Hand-over after the visit to the online toy brand

They want a talking fur ball for the palm: a soft companion with two round display eyes. It listens, answers by voice through their server over Wi-Fi, feels strokes on crown and chin, and purrs so that the hand feels it. Two of them held brow to brow should recognise each other. It needs a loop on top to hang it from a bag. Volume is 150,000 a year.

**Size and mass**
- It goes unsqueezed, loop included, into their carton, a cube of 125 mm inside.
- 160 g at most, and soft to squeeze.
- It sits upright on a 15° slope, whichever way it faces.

**Strength**
- 70 N snatch on the loop and 90 N outward pull on each eye, as in toy-safety tests. Nothing may come off.
- It still works after a 1 m fall onto a hard floor. It travels in a plain carton, and cracked eyes would be their first returns.

**Power**
- 5 V by USB-C, 3 W at most. Any standard plug must go in, with a body up to 12.35 x 6.5 mm.
- Five hours of talking on a charge, and a full charge within four hours.
- It must switch on out of the box after six months in a warehouse, and must not wake up when something flat presses on it in the parcel.

**Use**
- Indoors, 5 to 35 °C, dry, with plenty of lint. It should talk while it charges.
- Returned toys are repaired. A workshop must reach the battery without cutting the fur.

**The maker**
It is a toy factory that moulds, sews and assembles electronics. Its large moulds open in one straight line, with side movements only on small tools. Hand sewers are scarce, so keep their share to a short closing job.

# The design

## What the brief asks of the structure

Directions: x across the eyes, y backwards, z up from the floor, in mm.

- **Fall.** If 10 mm of padding gives by half, a 1 m fall stops at about 1,000 / 5 = 200 g. A toy of 140 g then lands with about 275 N.
- **Pulls.** 70 N on the loop and 90 N on each eye must reach something rigid. Stretchy cloth can't hold them.
- **Slope.** 15° needs a wide seat and a low battery.
- **Energy.** Talking takes about 180 mA, so five hours need 900 mAh.

## A small hard core in a thick soft coat

| Choice | Taken | Rejected, and why |
|---|---|---|
| Body | Hard core 80 wide, 8 to 12 of foam over most of it, then fur | Hard shell right under the fur: about 25 g more ABS, and nothing to slow a fall |
| Parting of the core | Front and rear halves, on y = 0 | Top and bottom halves: eye tubes and port would lie across the pull, and both large moulds would need side movements |
| Loop | Round a bar on the core | Sewn to the coat: 70 N on a 10 mm stitch line is 7 N/mm in stretchy cloth |
| Eye surround | Snapped in from outside | Screwed from inside: the core is already shut when the coat goes on. Glued: the 90 N would hang on one bond |

The cell lies flat under the main board, between z 25 and 30. The centre of mass should come out about 41 up and 1.6 behind the parting. The padding's flat seat is 41 wide and 32 deep, so the toy tips backwards at atan((16 − 1.6) / 41) = 19°, and later the other ways. The soft coat will take a degree or two off.

## Eyes under a pull and a knock

Each eye is a stack in a tube of the front shell: a 0.71 inch round display, a foam ring squeezed from 1.5 to 1.0, an acrylic lens, a white rim and a tan surround.

- **Pull.** Four tabs, 8 wide and 1.2 thick, take 22.5 N each. Tension is 2.3 MPa. The barb's offset adds about 10 MPa of bending, which is low for ABS. Snapping in bends a tab 0.45 over 8.7 of length, about 1.1 % strain. The surround's bore of 19.2 laps the lens's rim by 0.7 a side, and still by 0.5 when the lens sits 0.2 off centre; a bore of 20 would show more white, but leave only 0.3 and 0.1. Should the rim slip through, the lens's two side ears, 3 wide and 1.5 thick, still reach 11.4 − 10.05 = 1.35 out from its flange, behind the surround. At 45 N each they bend at 45 × 1.35 / 1.125 = 54 MPa; acrylic breaks at about 70. After them the flange itself laps the surround by 0.45.
- **Knock.** The lens can sink 0.4 before its three ears land on the shell. The foam is then still 0.6 thick, so the lens doesn't touch the display.
- **Face-down fall.** The coat between the eyes stands 2.5 ahead of the surrounds and lands first, but once it has given by that much the eyes strike too. That is half of the 5 reckoned with above, so about half the fall's energy is left for them. The eyes must sit some 2.5 deeper, or the coat between them stand that much further out; neither is drawn so far.
- **Cloth.** The fur turns down into the tube's mouth, is glued there, and is pinched by a bead on the surround.

## The loop's bar

The bar is 4 across and spans 12 between two posts. With 70 N spread over a 10 mm ribbon, the moment is 70 / 8 × (24 − 10) = 122 N·mm, and the stress 122 / 6.3 = 19.4 MPa. ABS yields at about 40. A pull that comes on all at once can double the stress, to 39; a bar 4.5 across would bring that down to 27.

## Port and key

A turret on the rear shell brings the port out through the padding. The surround clamps the cloth on it with two screws, and its recess of 13 x 7 takes the largest plug.

The key lies 0.2 under the surround's face, in a dish 8 across, so a flat face can't press it. Its 1.0 of travel is 0.3 play, 0.25 to the switch's click and 0.45 squeeze in the soft stem. Then it lands on the shell, which protects the switch.

## Purr, voice and touch

- **Purr.** A bought coin motor, 10 x 3, turns its own 0.4 g half-moon weight at 12,000 rpm. With the weight's centre about 1.7 off the axis, the force is 0.0004 × 0.0017 × 1,257² = 1.1 N, close to the toy's own weight. The motor's rated 0.03 mN·m has only that weight to turn, on its own sleeve, so there is no gearing or added bearing.
- **Voice.** A 20 mm speaker fires backwards, with a closed cup behind it. Two microphones sit in the forehead, in silicone boots in the other shell.
- **Touch.** Electrodes lie right under the coat. The crown's, 50 x 21, gains 8.85 pF/m × 0.00105 m² / 0.003 m = 3.1 pF from a palm 3 mm off.
- **Meeting.** A 35 x 22 near-field coil lies on the brow.

## Battery and heat

A 1,000 mAh pouch cell gives 1,000 / 180 = 5.6 h. An 800 mAh cell would give 4.4. Switched off, the electronics draw about 20 µA, which is 88 mAh in six months. Shipped at 30 %, the cell holds 300.

The padding that softens a fall also keeps heat in, at roughly 16 K per watt. Talking on the cable leaves an estimated 0.9 W inside, so the core runs about 15 K above the room. A standard cell may be charged only up to 45 °C, and would stop charging in a room above about 30 °C. The cell is therefore a grade that may be charged at up to 60 °C, and the charger pauses at 55 °C.

## Pieces and how they are made

At 150,000 a year, moulds and dies are the natural choice.

| Pieces | Material | Process | What it asks of the shape |
|---|---|---|---|
| Two shells | ABS | Injection moulding, straight pull along y | 2 mm walls, draft, bosses cored from outside |
| Carrier, speaker cup, port surround, eye rims | ABS | Injection moulding | Straight pull; the carrier's lugs are slotted from above |
| Eye surrounds | ABS | Injection moulding, two slides | Small tool, so slides may form the barbs |
| Lenses | Acrylic | Injection moulding | Dished back, so that the flange can feed the dome |
| Key cap, microphone boots | Silicone | Compression moulding | Plain round steps |
| Front and rear padding | Soft foam | Two-part mould | Openings along y |
| Face and back fur | Fabric | Set over a form, punched | One seam, on the parting |
| Loop | Ribbon | Hot cut, hot folded | Sealed edges |
| Touch electrodes | Plated cloth tape | Stretched over a form, trimmed | Follow the padding |
| Foam rings, cell pad, meshes, label | Foam tape, cloth | Die-cut | Flat |
| Three boards | FR4 | Etched, placed, reflowed | 1 mm thick |

Bought: displays, cell, speaker, microphones, motor, processor module, antenna, coil, connectors, switch, and 18 thread-forming screws of 2 mm.

## Wiring that can't be swapped

The plugs have 2, 3, 4, 5, 8 and 12 ways, so no two can be swapped. Only the twelve-wire loom, to port, speaker and motor, ties the rear shell to the rest. A fork under the rear crown holds its slack clear of the rim. The leads of electrodes and coil give a little with the padding; no other cable flexes in use.

## Assembly and repair

1. Fit displays, rings, lenses, rims and microphones to the front shell. Push on its padding, stick on electrodes and coil, and screw in the eye board.
2. Fit motor, speaker, cup and port board to the rear shell.
3. Build cell and main board onto the carrier. Hold it 20 mm back, plug in flat cable, touch leads and loom, then slide it home and drive two screws. Plug in antenna, microphones and coil, and the cell last.
4. Close the core with four screws, test it and switch it off.
5. Tack the loop round its bar and push on the rear padding. Pull on the machine-sewn coat, tack it to the loop and ladder-stitch the gap underneath.
6. Glue the cuffs, snap in the eye surrounds, lay in the key and screw on the port surround.

A workshop unpicks the ladder stitch and the coat's tack to the loop, unscrews the port surround and rolls the back panel off the shell screws.

## Check against the brief

| Target | Verdict |
|---|---|
| 125 mm carton | Met: about 110 wide, 95 deep, 100 high |
| 160 g | Met: about 140 g |
| Soft to squeeze | Met over most of it; open at the loop's posts, which end about 4 under the cloth, with no foam above: the padding needs a roof there, which isn't in the model yet |
| 15° slope | Met on paper: 19° on the padding; test with the coat on |
| Loop, 70 N | Met at the bar for a steady pull, 19.4 of 40 MPa; open for a sudden one, at up to 39, until the bar is thicker; test the ribbon's tack |
| Eye, 90 N | Met at the tabs; to be tested at the lens, whose rim laps the surround by 0.7 a side, and whose ears must hold if the rim slips |
| 1 m fall | Open face down, until eyes or coat are moved as above; then to be tested, above all face down and onto an edge that strikes one eye, and also on the crown, over the loop's posts |
| 5 V, 3 W | Met: the charger's input is limited to 0.5 A, which is 0.5 × 5.5 = 2.75 W even at USB's highest voltage, and slows charging while it talks; without that limit, charging (0.5 A × 4.2 V = 2.1 W) and talking (180 mA × 3.7 V = 0.7 W) would together take 2.8 W before losses, and 2.8 / 0.9 = 3.1 W at 90 % efficiency |
| Plug body | Met: 13 x 7 |
| Five hours of talking | Met with a new cell: 5.6 h; missed once it has lost more than a tenth of its capacity. How long the five hours must last is still to be asked of the brand; more life takes a larger cell or a lower draw |
| Charge in four hours | To be tested, silent and talking: 0.5 A, about three hours with the taper; constant talk leaves the cell (0.5 × 5 × 0.9 − 0.7) / 4.2 = 0.37 A, which adds 1,000 / 370 − 1,000 / 500 = 0.7 h |
| Six months in store | Met on paper: 88 of 300 mAh, the rest for self-discharge |
| No waking in the parcel | Met for flat faces; a narrow object can still press the key |
| 5 to 35 °C, talking on charge | Met on paper: 35 + 15 = 50 °C, under the charger's cut-off of 55 °C and the cell's limit of 60 °C; the 15 K is only an estimate, to be tested |
| Lint | To be tested: foam rings seal the eyes, mesh covers the sound holes |
| Voice over Wi-Fi, strokes, brow-to-brow meeting, purr through the padding | To be tested |
| Battery without cutting fur | To be tested: stitch and screws free the core, but the loop still ties the coat to the rear shell until that tack is undone |
| Straight-pull large moulds, little hand sewing | Met: slides only on the eye surround; by hand, the loop's two tacks and one closing stitch |

## The cell and the lens before release

The cell's maker must warrant both of its figures, 1,000 mAh and charging at up to 60 °C, and a toy that talks on the cable in a room at 35 °C must show that its charging doesn't pause. The lens must also pass its 90 N pull by then, as one that comes out could choke a child.

design.py (build123d, millimetres) builds the pieces and their assembly, and ends with product, the parts list, where each made piece names the folder of its shop programs. Its other words: bodies: what moves as one, the first standing still; joins: how the copies of a body hold; joints: a tree, each at 0 in the pose drawn; stops: copies that meet at the end of a range; followers: pushed along until they touch; cables: drawn only; order: each copy with the way it comes from, and how far; show: about six seconds of the product at work; in_place: wound, tied or threaded where it sits; yearly: how many are made in a year; spec: the ratings, loads, sizes and flows of such a product; drives: what moves each axis. Part 1 of 2:

FILE: design.py
"""A talking fur ball: two display eyes, voice, touch and a purr, in a padded two-part core."""
import functools
import math

from build123d import *


FRONT, REAR = -1, 1  # the halves part on y = 0
DRAFT, PIN_DRAFT, LEAD_IN = 1, 0.6, 0.3
SHUT_OFF = 3  # the lean of faces along which a mould's halves close on each other
VESTIGE = 0.5  # the most that a cut gate stands proud
WITHIN, BEYOND = 12, 50  # distances from the parting: well inside the core, and clear of the coat
LOW, HIGH = (Align.CENTER, Align.CENTER, Align.MIN), (Align.CENTER, Align.CENTER, Align.MAX)

# Ball shapes: half width, height of the widest line, (reach, fullness) up and down, (reach, fullness, rise) to front and rear
COAT = {"half": 52.5, "mid": 38, "up": (52, 2.1), "down": (41, 2.05), FRONT: (41, 2.4, 5), REAR: (47, 2.15, 8)}  # under the pile; the floor cuts a flat seat
CORE = {"half": 40, "mid": 39, "up": (38, 2.3), "down": (27, 2.6), FRONT: (30, 2.4, 4), REAR: (38, 2.4, 4)}

# Coat
CLOTH = 0.3
STRAND_W, STRAND_STAGGER, COURSES = 1.5, 0.26, 10  # COURSES: strands in line from an eye to the seam
STRAND_SLOPE = 55  # the steepest flank that the cloth follows
TUFT_H, TUFT_SWAY, FRINGE_H, PRESSED_H = 2.2, 1, 1, 15  # PRESSED_H: below this height the pile lies ever flatter
SEAM = 5  # each panel's seam allowance, turned in between the paddings
COMB = {FRONT: (0.26, 0, 0.22), REAR: (0, -0.13, 0.19)}  # centre and radius of the first course, in right angles from the pole
TUCK = 0.7  # the pile ends this far from a surround, and doesn't hang over it
PUNCH_REACH = 6  # each way from the cloth
PAD_UNDER, PAD_FIT = 0.5, 0.1  # the padding lies this far under the roots and off the core
SHELL_GATE = (CORE["half"], CORE["mid"])  # each shell is gated on its rim here
SCALLOP_D, SCALLOP_DEEP, SCALLOP_LONG = 12, 1.2, 4  # a scallop in each padding clears that gate's vestige

# Eyes
EYE_X, EYE_Z, EYE_Y = 17, 43, -35  # EYE_Y: the face of the white rim
EYES = [(-EYE_X, EYE_Z), (EYE_X, EYE_Z)]
SURROUND_D, SURROUND_H, SURROUND_BORE = 26, 3.5, 19.2  # SURROUND_BORE: it laps the white rim by 0.7 a side, and the lens's flange too
RIM_D, RIM_BORE, RIM_T = 20.6, 18.4, 1
LENS_D, LENS_DOME = 18.1, 3.5
LENS_FLANGE_D, LENS_FLANGE_T, LENS_EAR_W, LENS_EAR_R = 20.1, 1.5, 3, 11.4  # three ears carry a knock past the display
LENS_HOLLOW = 1.8  # its back is dished, so that the flange can feed the dome in the mould
RING_D, RING_BORE, RING_T, RING_SQUEEZED = 20.2, 17.2, 1.5, 1  # foam tape: it carries the lens and presses it against the surround
DISPLAY_D, DISPLAY_T, DISPLAY_GLASS, DISPLAY_IMAGE, LEDGE_W, LEDGE_REACH = 20.1, 1.8, 0.8, 18, 8, 12.2  # stock 0.71 inch LCD
TUBE_D, TUBE_BORE, EYE_POCKET, EYE_HOLE = 29, 25.6, 20.4, 24.8  # the barbs pass the cloth's hole
CUFF_D, CUFF_H = SURROUND_D + 2 * CLOTH, 3  # the cloth is turned down into the tube's mouth and glued there: a lap of 3.9 with its lip
BEAD, BEAD_W = CLOTH / 2, 0.8  # a bead round the surround pinches that cuff to half its thickness, however deep the surround sits
GATE_POCKET_W, GATE_POCKET_R = 4, 12.2  # the surround's gate is sunk in a pocket of the bead, clear of cuff and tube
TUBE_CORE = (23.2, 10, 2.8)  # above each display the tube's wall is cored from behind: inner diameter, width, depth
TAIL_SLOT, TAIL_DROP = (6, 1.4), 11.2
TAB_W, TAB_T, TAB_R, TAB_ANGLES, TAB_NOSE = 8, 1.2, 11.8, (38, 142), 2.2  # snap tabs of the eye surrounds
SLOT_RAMP, CATCH_T, EYE_CATCH = 5, 1.4, -26  # ramps bend the tabs in, clear of lens and display, until the barbs catch
BARB, BARB_LAND, OVERTRAVEL = 0.5, 0.3, 0.4  # surround and lens can be pushed this far past the click; the foam ring brings them back
EYE_LAND = EYE_Y + RIM_T  # the floor of the tube's mouth
SURROUND_UNDER = CLOTH + OVERTRAVEL - RIM_T
DISPLAY_Y = EYE_LAND + LENS_FLANGE_T + RING_SQUEEZED
FLOOR = 1.5
EYE_FLOOR = DISPLAY_Y + DISPLAY_T + FLOOR  # the back of the display's pocket

# Loop and label
RIBBON_W, RIBBON_T, LOOP_LEAN = 10, 0.5, 24
BAR_D, BAR_SPAN, BAR_Y, BAR_Z = 4, 12, 19.2, 80.5
POST_D, POST_W, RUNNER_TOP, RUNNER_FOOT = 6, 2, 77.2, 69
RUNNER_RISE = (BAR_Y + POST_D / 2) * math.tan(math.radians(SHUT_OFF))  # the mould parts along the runners' tops, and passes under the bar
BAR_ROOM = (18, 22, 9)  # the padding's pocket round the bar: wide, high, and behind it
LOOP_LEG, LOOP_LAP, LOOP_TAPER, LOOP_BELLY_R, LOOP_FOLD_R = 13.5, 1.5 * RIBBON_W, 18, 8, 0.9
LOOP_HOLES, LOOP_HOLES_AT = [(-3.4, 0, 6.4), (0, 0, 6.2), (3.4, 0, 6.4)], 7.5  # a long opening is a row of punchings (x, y, diameter)
LABEL, LABEL_R = (14, 24, 0.3), 0.5  # outside: stitched on along the seam underneath, it lies backwards
SEAT_Z = CLOTH + LABEL[2]  # the flat underside of the padding

# Shells
WALL, RIB, TONGUE_H, TONGUE_T, TONGUE_PLAY = 2, 1.2, 1.5, 0.9, 0.15
SCREW_D, SCREW_HEAD, CLEAR_D, PILOT_D, PILOT_DEEP = 2, (3.8, 1.6), 2.4, 1.5, 6.2  # PILOT_D: at the floor
BOSS_D, BOSS_CORE, BOSS_RIB, WELL_D, WELL_FLOOR = 4.4, 2.4, 10, 4.4, 2.5
SHELL_SCREWS = [(-22, 62), (22, 62), (-15, 20), (15, 20)]
RAIL_X, RAIL_DEEP, RAIL_PLAY, RAIL_LEAD = 32.5, 9, 0.2, 0.6  # the rails guide the carrier in; two screws clamp its lugs to the front shell
LUG_X, LUG_Z, LUG_Y, LUG = 32.6, 38.5, -1.5, (5.6, 2, 8.5)  # LUG_Y: the face of the boss; wide, thick and high
LUG_SCREWS = [(-LUG_X, LUG_Z), (LUG_X, LUG_Z)]
FORK_X, FORK_Y, FORK_Z, FORK_H, FORK_SLOT = 13, 5, 68, 10, 2  # a fork under the rear crown keeps the loom's slack off the rim and the bosses
BROW_HOLE, CHIN_HOLE, LEAD_HOLE = (0, 67), (8, 22), 3  # the leads from the padding come in here, before their contacts go into the plugs
BROW_SLOT_H = 20  # the padding's slot, from that hole up to coil and crown electrode
FOIL_T, FLEX_T, COIL_BAND, GLUE = 0.3, 0.3, 2.2, 0.02

# Carrier, cell and boards
CARRIER, CARRIER_Y, CARRIER_Z, WING_X = (58, 38, 2), 3, 31, 35.4
BAY, BAY_H, LEAD_GAP, LEAD_X = (54, 35.2), 4, 6, 30.7  # the cell's leads rise behind the right wing
CELL, CELL_X, CELL_BOARD, CELL_PAD, CELL_PAD_R = (51.5, 34, 5), -0.5, 4.5, (42, 28, 1), 2  # pouch cell 503450
BOARD_T = 1
MAIN_BOARD, MAIN_Z = (58, 36, 3), 38  # width, depth, corner radius
MAIN_HOLES = [(x, y) for x in (-25.5, 25.5) for y in (-14.5, 14.5)]
EYE_BOARD, EYE_BOARD_Y, EYE_BOARD_Z = (46, 16, 2), -21, 47
EYE_HOLES = [(-EYE_X, -4.8), (EYE_X, -4.8)]
PORT_BOARD, PORT_BOARD_Y = (32, 13, 3.5), 31
PORT_HOLES = [(-12.8, 0), (12.8, 0)]
# Places (x, y, angle) of the sockets on their boards; wire sockets are JST SH, 1 mm pitch, flat ones Hirose FH12, 0.5 mm
# No two plugs have the same number of ways, so none can be swapped
SOCKETS = {"loom": (12, (25.8, -3.6, -90)), "cell": (3, (25.8, 8, -90)), "touch": (5, (11.5, -14.5, 0)), "coil": (2, (-25.8, 8.5, -90)), "microphones": (4, (-25.8, 1, -90))}
SOCKET_DEEP, SOCKET_H, SOCKET_OFF, PLUG_IN, PLUG_GRIP, MATED_H = 2.9, 4.25, 0.45, 3.2, 0.04, 6.3
FLAT_MOUTH, FLAT_H, FLAT_PITCH, FLAT_WAYS, TAIL_WAYS = 4.4, 2, 0.5, 12, 8
MAIN_FLAT, EYE_FLAT, DISPLAY_FLATS = (0, -13.2, 0), (0, -3.2, 0), [(-EYE_X, 3.4, 180), (EYE_X, 3.4, 180)]
MODULE, MODULE_AT, MODULE_COAX = (18, 19.2, 3.2), (0, 7.3, 0), (6, 7)  # ESP32-S3-WROOM-1U
PORT_WAYS, PORT_SOCKET = 8, (4.4, -2.8)
CHASSIS_OUT = 20  # so far back, every socket of the main board stands clear of the front shell

# Port and key
PORT_Z, PORT_LAND, PORT_PLATE, PORT_FLOOR = 36, 40, (31, 19, 3.2), 1
PORT_SCREWS, PORT_SCREW_FLOOR, PORT_BOSS_H = [(0, -6.4), (0, 6.4)], 1.4, 5.2  # two screws pass through the cloth and clamp it under the surround
PORT_Y = PORT_LAND + CLOTH * 2 / 3  # the surround's underside, on the squeezed cloth
TURRET, TURRET_R, TURRET_ROOM = (36.6, 20.6), 6, 0.7  # TURRET: at its face; TURRET_ROOM: from that size to the padding's opening at the foot, the turret's draft included
USB_X, USB, USB_R = -4.9, (8.94, 3.26, 9.25), 1.3  # USB Type-C receptacle
USB_BODY = (13, 7, 0.8)  # room for the largest Type-C plug body, 12.35 x 6.5, even with square corners
USB_WINDOW = (USB[0] + 0.3, USB[1] + 0.3)
KEY_X, KEY_D, KEY_FLANGE_D, KEY_FLANGE_T, KEY_STEM = 6.5, 5, 7, 0.8, 3.5
KEY_SUNK, DISH_D, DISH_DEEP = 0.2, 8, 0.8  # the key lies under the surround's face, in a dish for the fingertip
KEY_PLAY, KEY_SQUEEZE = 0.3, 0.45  # before the switch, and in the soft stem after its click: each outlasts the stack's scatter
SWITCH_W, SWITCH_H, SWITCH_BODY_H, SWITCH_BUTTON, SWITCH_SPAN, SWITCH_TRAVEL = 6, 5, 3.5, 3.5, 9, 0.25
KEY_STROKE = KEY_PLAY + SWITCH_TRAVEL + KEY_SQUEEZE
KEY_POCKET = PORT_LAND + KEY_STROKE + KEY_FLANGE_T - PORT_Y  # in the surround, for the flange
LIGHT_AT, LIGHT_D = (-7, 4.6), 1.2
# The cloth's punchings for socket, light, key and screws; the surround laps the first three by 3 or more
PORT_CLOTH_HOLES = [(USB_X - 2.4, 0, 6.6), (USB_X + 2.4, 0, 6.6), (LIGHT_AT[0], -LIGHT_AT[1], 3.2), (KEY_X, 0, KEY_FLANGE_D + 1), *((*at, CLEAR_D) for at in PORT_SCREWS)]

# Sound and purr
SPEAKER_Z, SPEAKER_SEAT, SPEAKER_D, SPEAKER_H, SPEAKER_RIM, SPEAKER_CUP = 56.5, 25, 20, 4, 1, 10
SEAT_D, SEAT_BORE, SEAT_OPEN, SEAT_H = 23.4, 20.4, 17, 2.3
GRILLE_HOLE, GRILLE_PITCH = 2.2, 3.4
GRILLE = [((i + j / 2) * GRILLE_PITCH, SPEAKER_Z + j * GRILLE_PITCH * math.sin(math.pi / 3)) for i in range(-2, 3) for j in range(-2, 3) if abs(i + j) < 3]
MESH_T = 0.3
SPEAKER_Y = SPEAKER_SEAT - MESH_T - RING_SQUEEZED
CUP_D, CUP_H, CUP_WALL, CUP_SPIGOT, CUP_EAR_X, CUP_EAR_W, CUP_HOLE, CUP_HOLE_DROP = 20.2, 12, 1.2, 0.6, 15.5, 6, 2.6, 6
CUP_Y = SPEAKER_Y - SPEAKER_RIM - CUP_SPIGOT
MICS, MIC_SEAT, MIC_D, MIC_H, MIC_HOLE, MIC_WELL, MIC_DUCT = [(-11, 64), (11, 64)], -19.5, 4, 1.5, 1.2, 4.6, 3.4
BOOT_D, BOOT_H, BOOT_FLOOR, BOOT_GRIP = 6.2, 3, 0.8, 0.2
MOTOR_D, MOTOR_H, MOTOR_PIN = 10, 3, 0.8
MOTOR_AT, MOTOR_SEAT, MOTOR_POCKET, MOTOR_NOTCH = (25.5, 48.5), 21, 10.2, (5, 4)


def facing(side, y, x=0, z=0):
    """The plane across the ball at y that looks to the front or the rear."""
    return Plane(origin=(x, y, z), x_dir=(1, 0, 0), z_dir=(0, side, 0))


def pins(spots, d, y0, y1, draft=DRAFT):
    """Round bosses or holes along y at the spots (x, z): d across at y0, growing by the draft toward y1."""
    long, way = abs(y1 - y0), math.copysign(1, y1 - y0)
    if not draft:
        return [Solid.make_cylinder(d / 2, long, facing(way, y0, x, z)) for x, z in spots]
    return [Solid.make_cone(d / 2, d / 2 + long * math.tan(math.radians(draft)), long, facing(way, y0, x, z)) for x, z in spots]


def bores(spots, d, floor, mouth, draft=DRAFT):
    """Blind holes along y, like pins, with a lead-in chamfer at the mouth."""
    start = mouth - math.copysign(LEAD_IN, mouth - floor)
    wide = d + 2 * abs(start - floor) * math.tan(math.radians(draft))
    return [hole + cone for hole, cone in zip(pins(spots, d, floor, start, draft), pins(spots, wide, start, mouth, 45))]


def bars(spots, size, y0, y1, draft=DRAFT, r=0):
    """Ribs, pockets or slots along y, like pins: size is (wide, high) at y0, r the corner radius."""
    def outline(x, y, z, more):
        face = Face.make_rect(size[0] + 2 * more, size[1] + 2 * more, facing(FRONT, y, x, z))
        return (face.fillet_2d(r + more, face.vertices()) if r else face).outer_wire()
    more = abs(y1 - y0) * math.tan(math.radians(draft))
    return [Solid.make_loft([outline(x, y0, z, 0), outline(x, y1, z, more)], ruled=True) for x, z in spots]


def reach(a, b, fullness, angle):
    """The radius of an oval with the half axes a and b; fullness 2 is an ellipse."""
    return (abs(math.cos(angle) / a) ** fullness + abs(math.sin(angle) / b) ** fullness) ** (-1 / fullness)


def girth(shape, inset, turn):
    high, fullness = shape["up" if math.sin(turn) > 0 else "down"]
    return reach(shape["half"] - inset, high - inset, fullness, turn)


def section(shape, inset, y=0, share=1, rise=0):
    """The outline across a ball, as a share of its widest one."""
    turns = [math.radians(a) for a in range(-90, 270, 15)]
    points = [(share * girth(shape, inset, t) * math.cos(t), y, shape["mid"] + rise + share * girth(shape, inset, t) * math.sin(t)) for t in turns]
    tangents = [Vector(way * (Vector(points[1]) - Vector(points[0])).length, 0, 0) for way in (1, -1)]
    return Wire([Edge.make_spline(half, tangents[::way], parameters=list(range(13)), scale=False) for half, way in ((points[:13], 1), (points[12:] + points[:1], -1))])


def dome(shape, side, inset=0):
    """Half a ball, lofted from the parting to its pole; it leans in from the parting by the draft."""
    deep, fullness, rise = shape[side]
    rings = []
    for step in range(13):
        lat = math.radians(step * 7.25)
        share, out = (reach(1, 1, fullness, lat) * f(lat) for f in (math.cos, math.sin))
        rings.append(section(shape, inset, side * (deep - inset) * out, share * (1 - 1.5 * math.radians(DRAFT) * out), rise * out**2))
    return Solid.make_loft(rings)


def depth(shape, side, x, z):
    """The y of a ball's front or rear face."""
    deep, fullness, rise = shape[side]
    y = deep
    for _ in range(10):
        above = z - shape["mid"] - rise * (y / deep) ** 2
        y = deep * (1 - (math.hypot(x, above) / girth(shape, 0, math.atan2(above, x))) ** fullness) ** (1 / fullness)
    return side * y


LOOP_PLACE = Location((0, BAR_Y, BAR_Z), (-LOOP_LEAN, 0, 0))
# The openings of each panel: the plane at the cloth, and its punchings
COAT_HOLES = {FRONT: [(facing(FRONT, EYE_LAND, *eye), [(0, 0, EYE_HOLE)]) for eye in EYES],
              REAR: [(facing(REAR, PORT_LAND, 0, PORT_Z), PORT_CLOTH_HOLES), (Plane(LOOP_PLACE * Pos(0, RIBBON_T / 2, LOOP_HOLES_AT)), LOOP_HOLES)]}
# The surrounds that clamp it: (x, y of the land, z), half width, half height, fullness of the outline, and how far the pile stands out beside them
LANDS = {FRONT: ((EYE_X, EYE_LAND, EYE_Z), SURROUND_D / 2, SURROUND_D / 2, 2, CUFF_H + 1), REAR: ((0, PORT_LAND, PORT_Z), PORT_PLATE[0] / 2, PORT_PLATE[1] / 2, 2.8, CUFF_H + 0.5)}
HEART = Vector(0, 0, EYE_Z)


def root(side, u, v):
    """The point of the coat that lies u right angles across and v up from its pole."""
    turn, down = math.atan2(v, u), min(math.hypot(u, v), 1) * math.pi / 2
    deep, fullness, rise = COAT[side]
    r = reach(deep, girth(COAT, 0, turn), fullness, down)
    y, r = r * math.cos(down), r * math.sin(down)
    return Vector(r * math.cos(turn), side * y, COAT["mid"] + rise * (y / deep) ** 2 + r * math.sin(turn))


def outward(p):
    return (p - HEART).normalized()


def scatter(*numbers):
    """0 to 1, without a pattern."""
    return math.acos(math.cos(sum(k * n for k, n in zip((129, 782, 377), numbers)))) / math.pi


def tuft(p):
    """How high the pile lies over a root: it clumps."""
    return TUFT_H * (1 + math.sin(p.X / 2.2 + 2 * math.sin(p.Z / 6)) * math.sin(p.Z / 2.5 + 2 * math.sin(p.Y / 5))) / 2


def raised(p, height):
    """A point moved outward; the pile that the ball sits on is pressed flat, and the label is sunk in it."""
    top = p + outward(p) * height * min(max(p.Z / PRESSED_H, 0.2), 1)
    return Vector(top.X, top.Y, max(top.Z, SEAT_Z if p.Y > -1 and abs(p.X) < LABEL[0] / 2 + 2 * STRAND_W else CLOTH))


def course(side, hand, k):
    """An arc of (angle, point) round the eye or the port, from the middle line below to the middle line above."""
    across, up, first = COMB[side]
    s = k / COURSES
    u, v, r = across * (1 - s), up * (1 - s), first + (1 - first) * s
    span, radius = math.acos(max(-u / r, -1)), COAT["half"] * math.sin(r * math.pi / 2)
    count, row = round(2 * span * radius / STRAND_W), []
    for j in range(count + 1):
        free, angle = min(j / 6, (count - j) / 6, 1) * (k < COURSES), span * (2 * j / count - 1)
        turn = angle + free * TUFT_SWAY * math.sin(7 * angle + 1.3 * k + hand) / radius
        far = r + free * STRAND_STAGGER * (math.sin(j / 2 + 4 * k) + scatter(j * j, k, hand) / 2) * (1 - first) / COURSES
        p = root(side, hand * (u + far * math.cos(turn)), v + far * math.sin(turn))
        row.append((angle, raised(p, tuft(p))))
    return row


def tuck(side, hand):
    """Three rows round a surround: the edge of the land under it, the top of the cuff, and the rim of the pile."""
    (x0, y0, z0), half, high, fullness, proud = LANDS[side]
    land, cuff, rim = [], [], []
    for angle, _ in course(side, hand, 0):
        (x, z), (x1, z1) = ((hand * (x0 + r * math.cos(angle)), z0 + r * math.sin(angle)) for r in (reach(half, high, fullness, angle) + gap for gap in (CLOTH, TUCK)))
        fringe = tuft(Vector(x1, y0, z1)) / 3 + FRINGE_H * scatter(x1, 0, z1) ** 2
        land.append((angle, Vector(x, y0, z)))
        cuff.append((angle, Vector(x, y0 + side * CUFF_H, z)))
        rim.append((angle, Vector(x1, side * (max(side * depth(COAT, side, x1, z1), side * y0 + proud) + fringe), z1)))
    return land, cuff, rim


def parting(inner, outer, end):
    """The points on the face's middle line, where the strands of an inner course run out before they reach the outer one."""
    (a0, p0), (a1, p1) = inner[end], outer[end]
    count = round(abs(p1.Z - p0.Z) / (1.5 * STRAND_W))
    places = [(a0 + (a1 - a0) * n / count, p0.Z + (p1.Z - p0.Z) * n / count) for n in range(abs(p0.X) < 0.01, count)]
    return [(angle, Vector(0, depth(COAT, FRONT, 0, z) - tuft(Vector(0, 0, z)), z)) for angle, z in places]


def strip(inner, outer):
    """The facets between two rows."""
    facets, i, j = [], 0, 0
    while i < len(inner) - 1 or j < len(outer) - 1:
        if j < len(outer) - 1 and (i == len(inner) - 1 or inner[i][0] + inner[i + 1][0] > outer[j][0] + outer[j + 1][0]):
            facets.append((inner[i][1], outer[j][1], outer[j + 1][1]))
            j += 1
        else:
            facets.append((inner[i][1], outer[j][1], inner[i + 1][1]))
            i += 1
    return facets


def normal(facet):
    return (facet[1] - facet[0]).cross(facet[2] - facet[0]).normalized()


@functools.cache
def pelt(side):
    """The facets of a panel's inner face, and its seam. The nap runs from the eyes over the seam to the port."""
    facets, seam, lands, room = [], [], [], {}
    for hand in (1, -1):
        rows = [*tuck(side, hand), *(course(side, hand, k) for k in range(1, COURSES + 1))]
        for k, (inner, outer) in enumerate(zip(rows, rows[1:])):
            if side == FRONT and k in (2, 3, 4):
                outer = [*parting(inner, outer, 0), *outer, *parting(inner, outer, -1)[::-1]]
            facets += [facet[::-side * hand] for facet in strip(inner, outer)]
        seam += [p for _, p in rows[-1]][::hand][:-1]
        lands.append([p for _, p in rows[0]][::-side * hand][:-1])
        room.update({p: 0 for _, p in rows[0] + rows[1] + rows[2]})
    for p, q, r in (facet[n:] + facet[:n] for facet in facets for n in range(3)):
        room[p] = min(room.get(p, STRAND_W), (p - q).cross((r - q).normalized()).length)
    room.update({p: STRAND_W / 2 for p in seam})
    # Single strands stand out of their tuft, as far as the room beside them lets them
    top = {p: raised(p, wide * math.tan(math.radians(STRAND_SLOPE)) * scatter(*p) ** 2) for p, wide in room.items()}
    return [[top[p] for p in facet] for facet in facets] + (lands if side == FRONT else [lands[0] + lands[1]]), [top[p] for p in seam]


def pelt_faces(side, thickness):
    """The faces and the seam of a panel, at that distance from its inner face."""
    facets, seam = pelt(side)
    normals = {}
    for facet in facets:
        for p in facet:
            normals[p] = normals.get(p, Vector()) + normal(facet)

    def lifted(p):
        n = normals[p].normalized()
        if abs(p.Y) < 0.001:  # the allowance turns in here
            return p + Vector(n.X * thickness, side * (CLOTH - thickness), n.Z * thickness)
        return p + Vector(n.X, side if p.Y == LANDS[side][0][1] else n.Y, n.Z) * thickness
    return [Face(Wire.make_polygon([lifted(p) for p in facet])) for facet in facets], Wire.make_polygon([lifted(p) for p in seam])


def raw_edge(y):
    """Where a seam allowance ends, inside the coat."""
    turns = [math.radians(a) for a in range(0, 360, 6)]
    return Wire.make_polygon([(girth(COAT, SEAM, t) * math.cos(t), y, max(COAT["mid"] + girth(COAT, SEAM, t) * math.sin(t), SEAT_Z + SEAM)) for t in turns])


def panel(side):
    (outside, fold), (inside, seam) = pelt_faces(side, CLOTH), pelt_faces(side, 0)
    allowance = [Face(fold, [raw_edge(0)]), Face(seam, [raw_edge(side * CLOTH)]), *(Face.extrude(edge, (0, side * CLOTH, 0)) for edge in raw_edge(0).edges())]
    with BuildPart() as fur:
        add(Solid(Shell([*outside, *inside, *allowance])), clean=False)
        for plane, holes in COAT_HOLES[side]:
            with BuildSketch(plane):
                for x, y, d in holes:
                    with Locations((x, y)):
                        Circle(d / 2)
            extrude(amount=PUNCH_REACH, both=True, clean=False, mode=Mode.SUBTRACT)
    return fur.part


def make_face_fur():
    return panel(FRONT)


def make_back_fur():
    return panel(REAR)


@functools.cache
def padding_outside(side):
    """The padding as a solid half ball, with the openings that are formed from outside."""
    with BuildPart() as ball:
        add(dome(COAT, side, PAD_UNDER))
        split(bisect_by=Plane.XY.offset(SEAT_Z))  # the seat
        if side == FRONT:
            add(pins(MICS, MIC_DUCT, -WITHIN, -BEYOND), mode=Mode.SUBTRACT)
            add(pins([CHIN_HOLE], LEAD_HOLE, -WITHIN, -BEYOND), mode=Mode.SUBTRACT)
            add(bars([(BROW_HOLE[0], BROW_HOLE[1] + (BROW_SLOT_H - LEAD_HOLE) / 2)], (LEAD_HOLE, BROW_SLOT_H), -WITHIN - 4, -BEYOND, r=1), mode=Mode.SUBTRACT)
        else:
            add(pins([(0, SPEAKER_Z + 1.5)], SEAT_OPEN, SPEAKER_SEAT, BEYOND), mode=Mode.SUBTRACT)
            add(pins(SHELL_SCREWS, WELL_D, WITHIN, BEYOND), mode=Mode.SUBTRACT)  # ways for the driver
    return ball.part


@functools.cache
def padding_room(side):
    """What the padding leaves free for the core."""
    with BuildPart() as room:
        add(dome(CORE, side, -PAD_FIT))
        add(pins([(SHELL_GATE[0] + SCALLOP_DEEP - SCALLOP_D / 2, SHELL_GATE[1])], SCALLOP_D, side * SCALLOP_LONG, 0))
        if side == FRONT:
            add(pins(EYES, TUBE_D, -BEYOND, -WITHIN))
        else:
            with BuildSketch(facing(REAR, WITHIN, 0, PORT_Z)):
                RectangleRounded(*TURRET, TURRET_R)
                offset(amount=TURRET_ROOM)
            extrude(amount=BEYOND - WITHIN, taper=DRAFT)
            add(bars([(0, BAR_Z + BAR_D / 2)], BAR_ROOM[:2], BAR_Y + BAR_ROOM[2], 0, SHUT_OFF, r=2))
    return room.part


def make_front_padding():
    with BuildPart() as padding:
        add(padding_outside(FRONT))
        add(padding_room(FRONT), mode=Mode.SUBTRACT)
    return padding.part


def make_rear_padding():
    with BuildPart() as padding:
        add(padding_outside(REAR))
        add(padding_room(REAR), mode=Mode.SUBTRACT)
    return padding.part


LOOP_R = (BAR_D + RIBBON_T) / 2 + 0.05
LOOP_SLANT = (LOOP_R + (RIBBON_T + 0.05) / 2 - LOOP_BELLY_R * (1 - math.cos(math.radians(LOOP_TAPER))) - LOOP_FOLD_R * math.cos(math.radians(LOOP_TAPER))) / math.sin(math.radians(LOOP_TAPER))
# The ribbon from its inner end: (straight length, then radius and angle of its middle line); the ends lap for the bar tack
LOOP_RUNS = [(LOOP_LEG - 0.5, LOOP_R, 180), (LOOP_LEG, LOOP_BELLY_R, LOOP_TAPER), (LOOP_SLANT, LOOP_FOLD_R, 180 - 2 * LOOP_TAPER), (LOOP_SLANT, LOOP_BELLY_R, LOOP_TAPER), (LOOP_LAP + 0.5, 0, 0)]


def make_loop():
    with BuildPart() as loop:
        with BuildSketch(Plane.YZ):
            with BuildLine():
                at, way = Vector(LOOP_R, LOOP_RUNS[0][0]), Vector(0, -1)
                for length, radius, angle in LOOP_RUNS:
                    run = Line(at, at + way * length)
                    if angle:
                        run = JernArc(run @ 1, way, radius, -angle)
                    at, way = run @ 1, run % 1
            trace(line_width=RIBBON_T)
        extrude(amount=RIBBON_W / 2, both=True)
    return loop.part


def make_care_label():
    with BuildPart() as label:
        with BuildSketch():
            RectangleRounded(*LABEL[:2], LABEL_R, align=(Align.CENTER, Align.MIN))
        extrude(amount=LABEL[2])
    return label.part


def make_eye_surround():
    """z = 0 is the face of the rim; the bead pinches the cloth's cuff in the mouth of the eye tube."""
    r, bore, under, catch = SURROUND_D / 2, SURROUND_BORE / 2, SURROUND_UNDER, EYE_Y - EYE_CATCH
    with BuildPart() as surround:
        with BuildSketch(Plane.XZ):
            with BuildLine():
                Polyline((TAB_R - TAB_T, under), (TAB_R, under), (TAB_R, catch), (TAB_R + BARB, catch), (TAB_R + BARB, catch - BARB_LAND),
                         (TAB_R - 0.1, catch - TAB_NOSE), (TAB_R - TAB_T + 0.12, catch - TAB_NOSE), close=True)
            make_face()
        revolve(axis=Axis.Z)
        with BuildSketch(Plane.XY.reverse()):
            for angle in TAB_ANGLES:
                Rectangle(SURROUND_D, TAB_W, angle)
        extrude(amount=TAB_NOSE - catch, taper=PIN_DRAFT, mode=Mode.INTERSECT)
        with BuildSketch(Plane.XZ):
            with BuildLine():
                Polyline((bore + 0.05, 0.5), (bore, 0), (TAB_R - TAB_T, 0), (TAB_R - TAB_T, under), (r + BEAD - LEAD_IN, under), (r + BEAD, under + LEAD_IN),
                         (r + BEAD, under + LEAD_IN + BEAD_W), (r, under + LEAD_IN + BEAD_W + 2 * BEAD), (r - 0.1, SURROUND_H - 0.7))
                lip = TangentArc((r - 0.1, SURROUND_H - 0.7), (r - 1.1, SURROUND_H - 0.1), tangent=(-0.03, 1))
                TangentArc(lip @ 1, (bore + 0.05, 0.5), tangent=(-1, -1))
            make_face()
        revolve(axis=Axis.Z)
        with BuildSketch(Plane.XY.offset(under)):
            with Locations((GATE_POCKET_R, 0)):
                RectangleRounded(GATE_POCKET_W, GATE_POCKET_W, 0.5, align=(Align.MIN, Align.CENTER))
        extrude(amount=LEAD_IN + BEAD_W, taper=DRAFT, mode=Mode.SUBTRACT)
    return surround.part


def make_eye_rim():
    with BuildPart() as rim:
        Cylinder(RIM_D / 2, RIM_T, align=HIGH)
        Cylinder(RIM_BORE / 2, RIM_T, align=HIGH, mode=Mode.SUBTRACT)
    return rim.part


def make_lens():
    """z = 0 is the front of the flange."""
    with BuildPart() as lens:
        with BuildSketch(Plane.XZ):
            with BuildLine():
                Polyline((LENS_D / 2, RIM_T), (LENS_D / 2, 0), (LENS_FLANGE_D / 2, 0), (LENS_FLANGE_D / 2, -LENS_FLANGE_T), (RING_BORE / 2, -LENS_FLANGE_T))
                TangentArc((0, LENS_HOLLOW - LENS_FLANGE_T), (RING_BORE / 2, -LENS_FLANGE_T), tangent=(1, 0))
                Line((0, LENS_HOLLOW - LENS_FLANGE_T), (0, RIM_T + LENS_DOME))
                TangentArc((0, RIM_T + LENS_DOME), (LENS_D / 2, RIM_T), tangent=(1, 0))
            make_face()
        revolve(axis=Axis.Z)
        with BuildSketch():
            with PolarLocations(LENS_EAR_R, 3, angular_range=270):
                Rectangle(LENS_EAR_R - LENS_D / 2, LENS_EAR_W, align=(Align.MAX, Align.CENTER))
        extrude(amount=-LENS_FLANGE_T)
    return lens.part


def make_foam_ring():  # drawn free; it is squeezed to RING_SQUEEZED
    with BuildPart() as ring:
        Cylinder(RING_D / 2, RING_T)
        Cylinder(RING_BORE / 2, RING_T, mode=Mode.SUBTRACT)
    return ring.part


def make_display_frame():
    """z = 0 is the face of the glass; the ledge carries the driver chip and the tail."""
    with BuildPart() as frame:
        with BuildSketch():
            Circle(DISPLAY_D / 2)
            RectangleRounded(LEDGE_W, LEDGE_REACH, 1, align=(Align.CENTER, Align.MAX))
        extrude(amount=-DISPLAY_T)
        Cylinder(DISPLAY_IMAGE / 2, DISPLAY_GLASS, align=HIGH, mode=Mode.SUBTRACT)
    return frame.part


def make_display_screen():
    with BuildPart() as screen:
        Cylinder(DISPLAY_IMAGE / 2, DISPLAY_GLASS, align=HIGH)
    return screen.part


def add_rails(side):
    """Takes the carrier's slots out of a shell's room: a channel on each flank."""
    middle, wide = CARRIER_Z + CARRIER[2] / 2, CORE["half"] - RAIL_X + 1
    flanks = [(hand * (RAIL_X + wide / 2), middle) for hand in (-1, 1)]
    add(bars(flanks, (wide, CARRIER[2] + 2 * (RIB + RAIL_PLAY)), side * WALL, side * BEYOND, PIN_DRAFT), mode=Mode.SUBTRACT)
    slot = (2 * (WING_X + RAIL_PLAY), CARRIER[2] + RAIL_PLAY)
    add(bars([(0, middle)], slot, side * (RAIL_DEEP + RAIL_PLAY), side, PIN_DRAFT))
    add(bars([(0, middle)], slot, side * (WALL + RAIL_LEAD), side * WALL, 45))  # lead-in


def rail_cores(side):
    """Behind its slot, each channel is cored from outside."""
    wide = CORE["half"] - RAIL_X
    flanks = [(hand * (RAIL_X + FLOOR + wide / 2), CARRIER_Z + CARRIER[2] / 2) for hand in (-1, 1)]
    return bars(flanks, (wide, CARRIER[2]), side * (RAIL_DEEP + RAIL_PLAY + FLOOR), side * BEYOND, PIN_DRAFT)


def boss_ribs(side):
    """A rib from each of the four screw bosses to the wall above or below it."""
    return bars([(x, z + math.copysign(BOSS_RIB / 2 + PILOT_D, z - CORE["mid"])) for x, z in SHELL_SCREWS], (RIB, BOSS_RIB), side * WALL, side * BEYOND, PIN_DRAFT)


def at_tabs(eye, ring, wide, y0, y1):
    """The four arcs of a ring round an eye that lie in line with its surround's tabs."""
    band = bars([eye], (TUBE_D, wide), y0, y1)[0]
    return [arc for angle in TAB_ANGLES for arc in (ring & band.rotate(Axis((eye[0], 0, eye[1]), (0, 1, 0)), angle)).solids()]


def tab_slots(eye):
    """The slots for the tabs, through the floor of an eye tube."""
    ring = pins([eye], 2 * TAB_R + 0.1, EYE_FLOOR, EYE_LAND - 1, SLOT_RAMP)[0] - pins([eye], EYE_POCKET - 1, EYE_LAND - 2, EYE_FLOOR + 1)[0]
    return at_tabs(eye, ring, TAB_W + 0.2, EYE_FLOOR, EYE_LAND - 1)


def tab_ledges(eye):
    """What the barbs catch on, behind that floor."""
    ring = pins([eye], 2 * (TAB_R + CATCH_T), EYE_CATCH, EYE_FLOOR - 1)[0] - pins([eye], 2 * TAB_R + 0.1, EYE_FLOOR - 1, EYE_CATCH, PIN_DRAFT)[0]
    return at_tabs(eye, ring, TAB_W, EYE_CATCH, EYE_FLOOR - 1)


def tube_core(eye):
    """An arc of groove between the two upper tabs."""
    inner, wide, deep = TUBE_CORE
    ring = pins([eye], TUBE_BORE - 0.2, EYE_FLOOR - deep, EYE_FLOOR)[0] - pins([eye], inner, EYE_FLOOR, EYE_FLOOR - deep)[0]
    return ring & bars([(eye[0], eye[1] + inner / 2)], (wide, inner / 2), EYE_FLOOR - deep, EYE_FLOOR)[0]


def lens_seats():
    """Notches for each lens's ears: left, right and above. The ears land only under a push or a knock; those at the sides have room for the lens's gate."""
    wide, long, seat = LENS_EAR_W + 0.3, LENS_EAR_R + VESTIGE + 0.2, EYE_LAND + LENS_FLANGE_T + OVERTRAVEL
    return [*bars(EYES, (2 * long, wide), seat, EYE_LAND - 1), *bars([(x, z + LENS_EAR_R - 1) for x, z in EYES], (wide, 2.4), seat, EYE_LAND - 1)]


@functools.cache
def front_outside():
    with BuildPart() as outside:
        add(dome(CORE, FRONT))
        add(pins(EYES, TUBE_D, EYE_LAND - CUFF_H, -WITHIN))
        add(bores(EYES, CUFF_D, EYE_LAND, EYE_LAND - CUFF_H, 0), mode=Mode.SUBTRACT)
        add(bores(EYES, EYE_POCKET, DISPLAY_Y + DISPLAY_T, EYE_LAND), mode=Mode.SUBTRACT)
        add(bars([(x, z - LEDGE_REACH / 2) for x, z in EYES], (LEDGE_W + 0.3, LEDGE_REACH + 0.3), DISPLAY_Y + DISPLAY_T, EYE_LAND - 1, r=1), mode=Mode.SUBTRACT)
        add(bars([(x, z - TAIL_DROP) for x, z in EYES], TAIL_SLOT, EYE_FLOOR, DISPLAY_Y), mode=Mode.SUBTRACT)
        add([slot for eye in EYES for slot in tab_slots(eye)], mode=Mode.SUBTRACT)
        add(lens_seats(), mode=Mode.SUBTRACT)
        add(rail_cores(FRONT), mode=Mode.SUBTRACT)
        add(pins(MICS, MIC_WELL, MIC_SEAT - FLOOR, -BEYOND), mode=Mode.SUBTRACT)
        add(pins(MICS, MIC_HOLE, MIC_SEAT, -BEYOND, 0), mode=Mode.SUBTRACT)
        add(pins(SHELL_SCREWS, BOSS_CORE, -PILOT_DEEP - FLOOR, -BEYOND, PIN_DRAFT), mode=Mode.SUBTRACT)  # the bosses are cored from outside
        add(pins(LUG_SCREWS, BOSS_CORE, LUG_Y - PILOT_DEEP - FLOOR, -BEYOND, PIN_DRAFT), mode=Mode.SUBTRACT)
        add(pins([BROW_HOLE, CHIN_HOLE], LEAD_HOLE, -WITHIN, -BEYOND), mode=Mode.SUBTRACT)
    return outside.part


@functools.cache
def front_room():
    board_bosses = [(x, EYE_BOARD_Z - y) for x, y in EYE_HOLES]
    with BuildPart() as room:
        add(dome(CORE, FRONT, WALL))
        add(pins(EYES, TUBE_BORE, EYE_FLOOR, -WITHIN))
        add([tube_core(eye) for eye in EYES])
        add([ledge for eye in EYES for ledge in tab_ledges(eye)], mode=Mode.SUBTRACT)
        add(pins(board_bosses, BOSS_D, EYE_BOARD_Y, EYE_FLOOR - 1), mode=Mode.SUBTRACT)
        add(bores(board_bosses, PILOT_D, EYE_BOARD_Y - PILOT_DEEP, EYE_BOARD_Y, PIN_DRAFT))
        add(pins(SHELL_SCREWS, BOSS_D, 0, -BEYOND, PIN_DRAFT), mode=Mode.SUBTRACT)
        add(boss_ribs(FRONT), mode=Mode.SUBTRACT)
        add(bores(SHELL_SCREWS, PILOT_D, -PILOT_DEEP, 0, PIN_DRAFT))
        add(pins(MICS, BOOT_D + 2 * RIB, MIC_SEAT + BOOT_H, -BEYOND), mode=Mode.SUBTRACT)
        add(bores(MICS, BOOT_D - BOOT_GRIP, MIC_SEAT, MIC_SEAT + BOOT_H, 0))
        add_rails(FRONT)
        add(pins(LUG_SCREWS, BOSS_D, LUG_Y, -BEYOND, PIN_DRAFT), mode=Mode.SUBTRACT)
        add(bars([(x + math.copysign(BOSS_RIB / 2 + PILOT_D, x), z) for x, z in LUG_SCREWS], (BOSS_RIB, RIB), -WALL, -BEYOND, PIN_DRAFT), mode=Mode.SUBTRACT)
        add(bores(LUG_SCREWS, PILOT_D, LUG_Y - PILOT_DEEP, LUG_Y, PIN_DRAFT))
    return room.part


def tongue():
    with BuildPart() as lip:
        extrude(Face(section(CORE, WALL - TONGUE_T), [section(CORE, WALL)]), TONGUE_H, dir=(0, 1, 0))
    return lip.part


def make_front_shell():
    with BuildPart() as shell:
        add(front_outside())
        add(front_room(), mode=Mode.SUBTRACT)
        add(tongue())
    return shell.part


@functools.cache
def rear_outside():
    post_x = BAR_SPAN / 2 + POST_W / 2
    with BuildPart() as outside:
        add(dome(CORE, REAR))
        add(bars([(0, PORT_Z)], TURRET, PORT_LAND, WITHIN, r=TURRET_R))
        for x in (-post_x, post_x):  # two runners carry the loop's bar above the crown
            for y, wide, top, foot in ((0, POST_W + 0.6, RUNNER_TOP, CORE["mid"] + CORE["up"][0] - WALL), (BAR_Y + POST_D / 2, POST_W, RUNNER_TOP + RUNNER_RISE, RUNNER_FOOT)):
                with BuildSketch(facing(FRONT, y, x, (top + foot) / 2)):
                    Rectangle(wide, top - foot)
            loft(ruled=True)
        with BuildSketch(Plane.YZ.offset(-post_x), Plane.YZ.offset(post_x)):
            with Locations((BAR_Y, BAR_Z)):
                Circle(POST_D / 2)
                Rectangle(POST_D - 1, POST_D, align=(Align.CENTER, Align.MAX))
        extrude(amount=POST_W / 2 - 0.05, both=True)
        with Locations(Location((0, BAR_Y, BAR_Z), (0, 90, 0))):
            Cylinder(BAR_D / 2, 2 * post_x)
        add(pins(SHELL_SCREWS, WELL_D, WELL_FLOOR, BEYOND), mode=Mode.SUBTRACT)
        add(pins(SHELL_SCREWS, CLEAR_D, 0, WELL_FLOOR), mode=Mode.SUBTRACT)
        add(rail_cores(REAR), mode=Mode.SUBTRACT)
        add(pins(GRILLE, GRILLE_HOLE, SPEAKER_SEAT + 1, BEYOND, PIN_DRAFT), mode=Mode.SUBTRACT)
        inner = PORT_LAND - WALL
        add(bars([(USB_X, PORT_Z)], USB_WINDOW, inner, PORT_LAND, r=USB_R), mode=Mode.SUBTRACT)
        add(pins([(KEY_X, PORT_Z)], KEY_STEM + 0.6, inner, PORT_LAND), mode=Mode.SUBTRACT)
        add(pins([(LIGHT_AT[0], PORT_Z + LIGHT_AT[1])], LIGHT_D + 0.2, inner, PORT_LAND, 0), mode=Mode.SUBTRACT)
        add(bores([(x, PORT_Z - y) for x, y in PORT_SCREWS], PILOT_D, PORT_LAND - PORT_BOSS_H, PORT_LAND, PIN_DRAFT), mode=Mode.SUBTRACT)
    return outside.part


@functools.cache
def rear_room():
    inner, speaker = PORT_LAND - WALL, [(0, SPEAKER_Z)]
    port_bosses, cup_bosses = [(x, PORT_Z - y) for x, y in PORT_HOLES], [(-CUP_EAR_X, SPEAKER_Z), (CUP_EAR_X, SPEAKER_Z)]
    with BuildPart() as room:
        add(dome(CORE, REAR, WALL))
        extrude(Face(section(CORE, WALL - TONGUE_T - TONGUE_PLAY)), TONGUE_H + 0.2, dir=(0, 1, 0))  # rebate for the tongue
        add(bars([(0, PORT_Z)], [v - 2 * WALL + 0.4 for v in TURRET], inner, WITHIN, r=TURRET_R - WALL))
        add(pins([(x, PORT_Z - y) for x, y in PORT_SCREWS], BOSS_D + 0.4, PORT_LAND - PORT_BOSS_H, inner + 1), mode=Mode.SUBTRACT)
        add(pins(port_bosses, BOSS_D, PORT_BOARD_Y + BOARD_T, inner + 1), mode=Mode.SUBTRACT)
        add(bores(port_bosses, PILOT_D, PORT_BOARD_Y + BOARD_T + PILOT_DEEP, PORT_BOARD_Y + BOARD_T, PIN_DRAFT))
        add(pins(SHELL_SCREWS, WELL_D + 2 * RIB, 0, BEYOND), mode=Mode.SUBTRACT)
        add(boss_ribs(REAR), mode=Mode.SUBTRACT)
        add(pins(speaker, SEAT_D, SPEAKER_SEAT - SEAT_H, BEYOND, PIN_DRAFT), mode=Mode.SUBTRACT)
        add(bores(speaker, SEAT_BORE, SPEAKER_SEAT, SPEAKER_SEAT - SEAT_H))
        add(pins(speaker, SEAT_OPEN, PORT_LAND, SPEAKER_SEAT, PIN_DRAFT)[0] & dome(CORE, REAR, WALL))
        add(pins(cup_bosses, BOSS_D, CUP_Y, BEYOND), mode=Mode.SUBTRACT)
        add(bores(cup_bosses, PILOT_D, CUP_Y + PILOT_DEEP + 2.5, CUP_Y, PIN_DRAFT))
        add(pins([MOTOR_AT], MOTOR_POCKET + 2 * RIB, MOTOR_SEAT - MOTOR_H, BEYOND), mode=Mode.SUBTRACT)
        add(pins([MOTOR_AT], MOTOR_POCKET - 1, BEYOND, MOTOR_SEAT)[0] & dome(CORE, REAR, WALL))
        add([rib for size in ((MOTOR_POCKET + 1, RIB), (RIB, MOTOR_POCKET + 1)) for rib in bars([MOTOR_AT], size, MOTOR_SEAT, BEYOND, PIN_DRAFT)], mode=Mode.SUBTRACT)
        add(bores([MOTOR_AT], MOTOR_POCKET, MOTOR_SEAT, MOTOR_SEAT - MOTOR_H))
        add(bars([(MOTOR_AT[0] - MOTOR_POCKET / 2, MOTOR_AT[1])], MOTOR_NOTCH, MOTOR_SEAT, MOTOR_SEAT - MOTOR_H))  # notch for the motor's leads
        add(bars([(FORK_X, FORK_Z + FORK_H / 2 - 1.5 * FORK_SLOT)], (RIB, FORK_H), WALL, BEYOND, PIN_DRAFT), mode=Mode.SUBTRACT)
        add(bars([(FORK_X, FORK_Z)], (2 * RIB, FORK_SLOT), FORK_Y + 2, 0, PIN_DRAFT))
        add(bars([(FORK_X, FORK_Z)], (2 * RIB, FORK_SLOT), WALL + RAIL_LEAD, WALL, 45))  # lead-in
        add_rails(REAR)
    return room.part


def make_rear_shell():
    with BuildPart() as shell:
        add(rear_outside())
        add(rear_room(), mode=Mode.SUBTRACT)
    return shell.part


def make_carrier():
    """z = 0 is the underside of the plate: the cell lies below it, the main board above."""
    top = MAIN_Z - CARRIER_Z
    with BuildPart() as carrier:
        with BuildSketch():
            RectangleRounded(*CARRIER[:2], 3)
            with Locations((0, -CARRIER_Y)):
                RectangleRounded(2 * WING_X, 2 * RAIL_DEEP, 1)
        extrude(amount=CARRIER[2])
        with BuildSketch():
            RectangleRounded(BAY[0] + 2 * RIB + 0.2, BAY[1] + 2 * RIB + 0.2, 2.5)
        extrude(amount=-BAY_H, taper=DRAFT)
        with BuildSketch(Plane.XY.offset(-BAY_H)):
            RectangleRounded(BAY[0] + 0.15, BAY[1] + 0.15, 1)
            with Locations((BAY[0] / 2, SOCKETS["cell"][1][1])):
                Rectangle(LEAD_GAP, LEAD_GAP)  # way out for the cell's leads
        extrude(amount=BAY_H, taper=DRAFT, mode=Mode.SUBTRACT)
        with Locations(*[(x, y, top) for x, y in MAIN_HOLES]):
            Cone(BOSS_D / 2 + 0.1, BOSS_D / 2, top - CARRIER[2], align=HIGH)
            CounterSinkHole(PILOT_D / 2 + 0.05, PILOT_D / 2 + 0.05 + LEAD_IN, top - 1, 90)
        plate = carrier.faces().filter_by(Plane.XY).filter_by_position(Axis.Z, CARRIER[2] - 0.1, CARRIER[2] + 0.1)[0]
        fillet([wire.edge() for wire in plate.inner_wires() if len(wire.edges()) == 1], 0.5)  # roots of the bosses
        lean = (LUG_Z - CARRIER_Z - CARRIER[2]) * math.tan(math.radians(PIN_DRAFT))
        with BuildSketch(Plane.XY.offset(CARRIER[2])):
            with Locations(*[(x, LUG_Y + LUG[1] / 2 - CARRIER_Y) for x, _ in LUG_SCREWS]):
                Rectangle(LUG[0], LUG[1] + 2 * lean)
        extrude(amount=LUG[2], taper=PIN_DRAFT)
        with BuildSketch(Plane.XZ.offset(CARRIER_Y - LUG_Y - LUG[1] / 2)):  # the lugs are slotted from above, so the mould needs no slide
            with Locations(*[(x, z - CARRIER_Z) for x, z in LUG_SCREWS]):
                Circle(CLEAR_D / 2)
                Trapezoid(CLEAR_D, LUG[2], 90 + DRAFT, align=(Align.CENTER, Align.MIN))
        extrude(amount=LUG[1], both=True, mode=Mode.SUBTRACT)
    return carrier.part


def make_cell_pad():
    with BuildPart() as pad:
        with BuildSketch():
            RectangleRounded(*CELL_PAD[:2], CELL_PAD_R)
        extrude(amount=CELL_PAD[2])
    return pad.part


def make_cell():
    with BuildPart() as cell:
        with Locations((-CELL_BOARD / 2, 0, 0)):
            Box(CELL[0] - CELL_BOARD, *CELL[1:], align=LOW)
        fillet(cell.edges().filter_by(Axis.X), 1.5)
    return cell.part


def make_cell_protection():
    with BuildPart() as board:
        with Locations(((CELL[0] - CELL_BOARD) / 2, 0, CELL[2] / 2)):
            Box(CELL_BOARD, CELL[1] - 1.5, 3.6)
        fillet(board.faces().sort_by(Axis.X)[-1].edges(), 0.5)
    return board.part


def bare_board(size, holes):
    with BuildPart() as board:
        with BuildSketch():
            RectangleRounded(*size)
            with Locations(*holes):
                Circle(CLEAR_D / 2, mode=Mode.SUBTRACT)
        extrude(amount=BOARD_T)
    return board.part


def make_main_board():
    return bare_board(MAIN_BOARD, MAIN_HOLES)


def make_eye_board():
    return bare_board(EYE_BOARD, EYE_HOLES)


def make_port_board():
    return bare_board(PORT_BOARD, PORT_HOLES)

def make_radio_module():
    with BuildPart() as module:
        Box(*MODULE[:2], 0.8, align=LOW)
        with BuildSketch():
            Rectangle(MODULE[0] - 2, MODULE[1] - 2)  # shield can
            with Locations(MODULE_COAX):
                Rectangle(5, 5, mode=Mode.SUBTRACT)
                Circle(1)  # U.FL socket with its plug
        extrude(amount=MODULE[2])
    return module.part


def make_wire_socket(ways):
    with BuildPart() as socket:
        with Locations((0, SOCKET_OFF, SOCKET_H)):
            Box(ways + 2, SOCKET_DEEP, SOCKET_H, align=HIGH)
            add(make_wire_plug(ways, 0), mode=Mode.SUBTRACT)
    return socket.part


def make_wire_plug(ways, grip=PLUG_GRIP):
    """z = 0 is the mouth of its socket."""
    with BuildPart() as plug:
        Box(ways + 2, SOCKET_DEEP - 0.1, MATED_H - SOCKET_H, align=LOW)
        Box(ways + 0.6, 1.8 + grip, PLUG_IN, align=HIGH)
        with Locations((0, 0.5, 0)):
            Box(ways + 1.2, 0.8, PLUG_IN, align=HIGH)  # keying ribs
    return plug.part


def make_flat_socket(ways):
    with BuildPart() as socket:
        with Locations((0, 1.2, 0)):
            Box(ways * FLAT_PITCH + 3.6, FLAT_MOUTH + 1.2, FLAT_H, align=(Align.CENTER, Align.MAX, Align.MIN))
        with Locations((0, -FLAT_MOUTH, FLAT_H / 2)):
            Box(ways * FLAT_PITCH + 0.6, 2, 0.4, mode=Mode.SUBTRACT)
    return socket.part


def make_usb_socket():
    with BuildPart() as socket:
        with BuildSketch():
            RectangleRounded(*USB[:2], USB_R)
        extrude(amount=USB[2])
        with BuildSketch(Plane.XY.offset(USB[2])):
            SlotOverall(8.34, 2.56)
        extrude(amount=-6.2, mode=Mode.SUBTRACT)
        Box(6.69, 0.7, USB[2] - 1.5, align=LOW)  # tongue
    return socket.part


def make_switch_body():
    with BuildPart() as body:
        Box(SWITCH_W, SWITCH_W, SWITCH_BODY_H, align=LOW)
        with GridLocations(0, 4.5, 1, 2):
            Box(SWITCH_SPAN, 0.7, 0.3, align=LOW)  # terminals
        with Locations((0, 0, SWITCH_BODY_H)):
            Cylinder(SWITCH_BUTTON / 2 + 0.1, 1.3, align=HIGH, mode=Mode.SUBTRACT)
    return body.part


def make_switch_button():
    with BuildPart() as button:
        with Locations((0, 0, SWITCH_H)):
            Cylinder(SWITCH_BUTTON / 2, SWITCH_H - SWITCH_BODY_H + 0.8, align=HIGH)
        chamfer(button.faces().sort_by(Axis.Z)[-1].edges(), 0.15)
    return button.part


def make_key_cap():
    """z = 0 is the shoulder that lands on the turret."""
    stem = PORT_LAND + KEY_STROKE - (PORT_BOARD_Y + BOARD_T + SWITCH_H + KEY_PLAY)
    with BuildPart() as cap:
        Cylinder(KEY_D / 2, PORT_Y + PORT_PLATE[2] - KEY_SUNK - PORT_LAND - KEY_STROKE, align=LOW)
        fillet(cap.edges().sort_by(Axis.Z)[-1], 0.6)
        Cylinder(KEY_FLANGE_D / 2, KEY_FLANGE_T, align=LOW)
        Cylinder(KEY_STEM / 2, stem, align=HIGH)
    return cap.part


def make_port_surround():
    """z = 0 is the underside, which clamps the cloth on the turret."""
    thick = PORT_PLATE[2]
    with BuildPart() as surround:
        with BuildSketch():
            SlotOverall(*PORT_PLATE[:2])
        extrude(amount=thick, taper=DRAFT)
        fillet(surround.faces().sort_by(Axis.Z)[-1].edges(), 0.6)
        with BuildSketch(Plane.XY.offset(PORT_FLOOR)):
            with Locations((USB_X, 0)):
                RectangleRounded(*USB_BODY)
        extrude(amount=thick, mode=Mode.SUBTRACT)
        with BuildSketch():
            with Locations((USB_X, 0)):
                RectangleRounded(*USB_WINDOW, USB_R)
            with Locations((LIGHT_AT[0], -LIGHT_AT[1])):
                Circle(LIGHT_D / 2)
        extrude(amount=thick, mode=Mode.SUBTRACT)
        with Locations(*[(x, y, thick) for x, y in PORT_SCREWS]):
            CounterBoreHole(CLEAR_D / 2, SCREW_HEAD[0] / 2 + 0.2, thick - PORT_SCREW_FLOOR)
        with Locations((KEY_X, 0, thick)):
            Hole(KEY_D / 2 + 0.2)
            Cone(KEY_D / 2 + 0.2, DISH_D / 2, DISH_DEEP, align=HIGH, mode=Mode.SUBTRACT)
        with Locations((KEY_X, 0, 0)):
            Cylinder(KEY_FLANGE_D / 2 + 0.2, KEY_POCKET, align=LOW, mode=Mode.SUBTRACT)
    return surround.part


def make_speaker_basket():
    """z = 0 is the front of the rim."""
    with BuildPart() as basket:
        with BuildSketch(Plane.XZ):
            with BuildLine():
                Polyline((0, -2), (7.3, -2), (7.6, -0.5), (8.4, -0.5), (8.4, 0), (SPEAKER_D / 2, 0), (SPEAKER_D / 2, -SPEAKER_RIM), (8.1, -SPEAKER_RIM), (7.7, -2.5),
                         (SPEAKER_CUP / 2, -2.5), (SPEAKER_CUP / 2, -SPEAKER_H), (0, -SPEAKER_H), close=True)
            make_face()
        revolve(axis=Axis.Z)
        with PolarLocations(6.2, 4, 30):
            Hole(0.8)  # vents
        with Locations((0, CUP_HOLE_DROP, -2.5)):
            Box(3.2, 1.7, 0.6, align=HIGH)  # terminals
    return basket.part


def make_speaker_cone():
    with BuildPart() as cone:
        with BuildSketch(Plane.XZ):
            with BuildLine():
                for up in (0, 0.25):
                    Polyline((8.4, up - 0.5), (6.5, up - 0.5), (3.6, up - 1.4))
                    TangentArc((0, up - 0.5), (3.6, up - 1.4), tangent=(1, 0))
                Line((8.4, -0.5), (8.4, -0.25))
                Line((0, -0.5), (0, -0.25))
            make_face()
        revolve(axis=Axis.Z)
    return cone.part


def make_speaker_cup():
    """z = 0 is the face of the ears; the spigot bears on the speaker's rim."""
    with BuildPart() as cup:
        with BuildSketch():
            SlotOverall(2 * CUP_EAR_X + CUP_EAR_W, CUP_EAR_W)
            Circle(SEAT_D / 2)
            with GridLocations(2 * CUP_EAR_X, 0, 2, 1):
                Circle(CLEAR_D / 2, mode=Mode.SUBTRACT)
        extrude(amount=FLOOR)
        Cylinder(CUP_D / 2, CUP_SPIGOT, align=HIGH)
        with BuildSketch():
            Circle(CUP_D / 2)
        extrude(amount=CUP_H, taper=DRAFT)
        fillet(cup.edges().sort_by(Axis.Z)[-1], 1.8)
        with BuildSketch(Plane.XY.offset(-CUP_SPIGOT)):
            Circle(CUP_D / 2 - CUP_WALL)
        extrude(amount=CUP_H + CUP_SPIGOT - CUP_WALL, taper=DRAFT, mode=Mode.SUBTRACT)
        fillet(cup.faces().filter_by(Plane.XY).sort_by(Axis.Z)[-2].edges(), 0.6)
        with Locations((0, -CUP_HOLE_DROP, CUP_H)):
            Hole(CUP_HOLE / 2, 2 * CUP_WALL)  # the leads' bare ends go through before they are soldered; then it is sealed with glue
    return cup.part


def mesh_disc(d):
    with BuildPart() as mesh:
        Cylinder(d / 2, MESH_T, align=LOW)
    return mesh.part


def make_speaker_mesh():
    return mesh_disc(RING_D)


def make_microphone_mesh():
    return mesh_disc(MIC_WELL - 0.2)


def make_microphone_boot():
    """z = 0 is its front."""
    with BuildPart() as boot:
        Cylinder(BOOT_D / 2, BOOT_H, align=LOW)
        chamfer(boot.edges().sort_by(Axis.Z)[0], 0.3)
        with Locations((0, 0, BOOT_H)):
            CounterBoreHole(0.75, (MIC_D - BOOT_GRIP) / 2, BOOT_H - BOOT_FLOOR)
    return boot.part


def make_microphone():
    """z = 0 is its front."""
    with BuildPart() as capsule:
        Cylinder(MIC_D / 2, MIC_H, align=LOW)
        fillet(capsule.edges().filter_by(GeomType.CIRCLE), 0.2)
        Cylinder(0.25, 0.3, align=LOW, mode=Mode.SUBTRACT)
        with Locations((-0.85, 0, MIC_H), (0.85, 0, MIC_H)):
            Cylinder(0.45, 0.2, align=LOW)  # solder pads
    return capsule.part
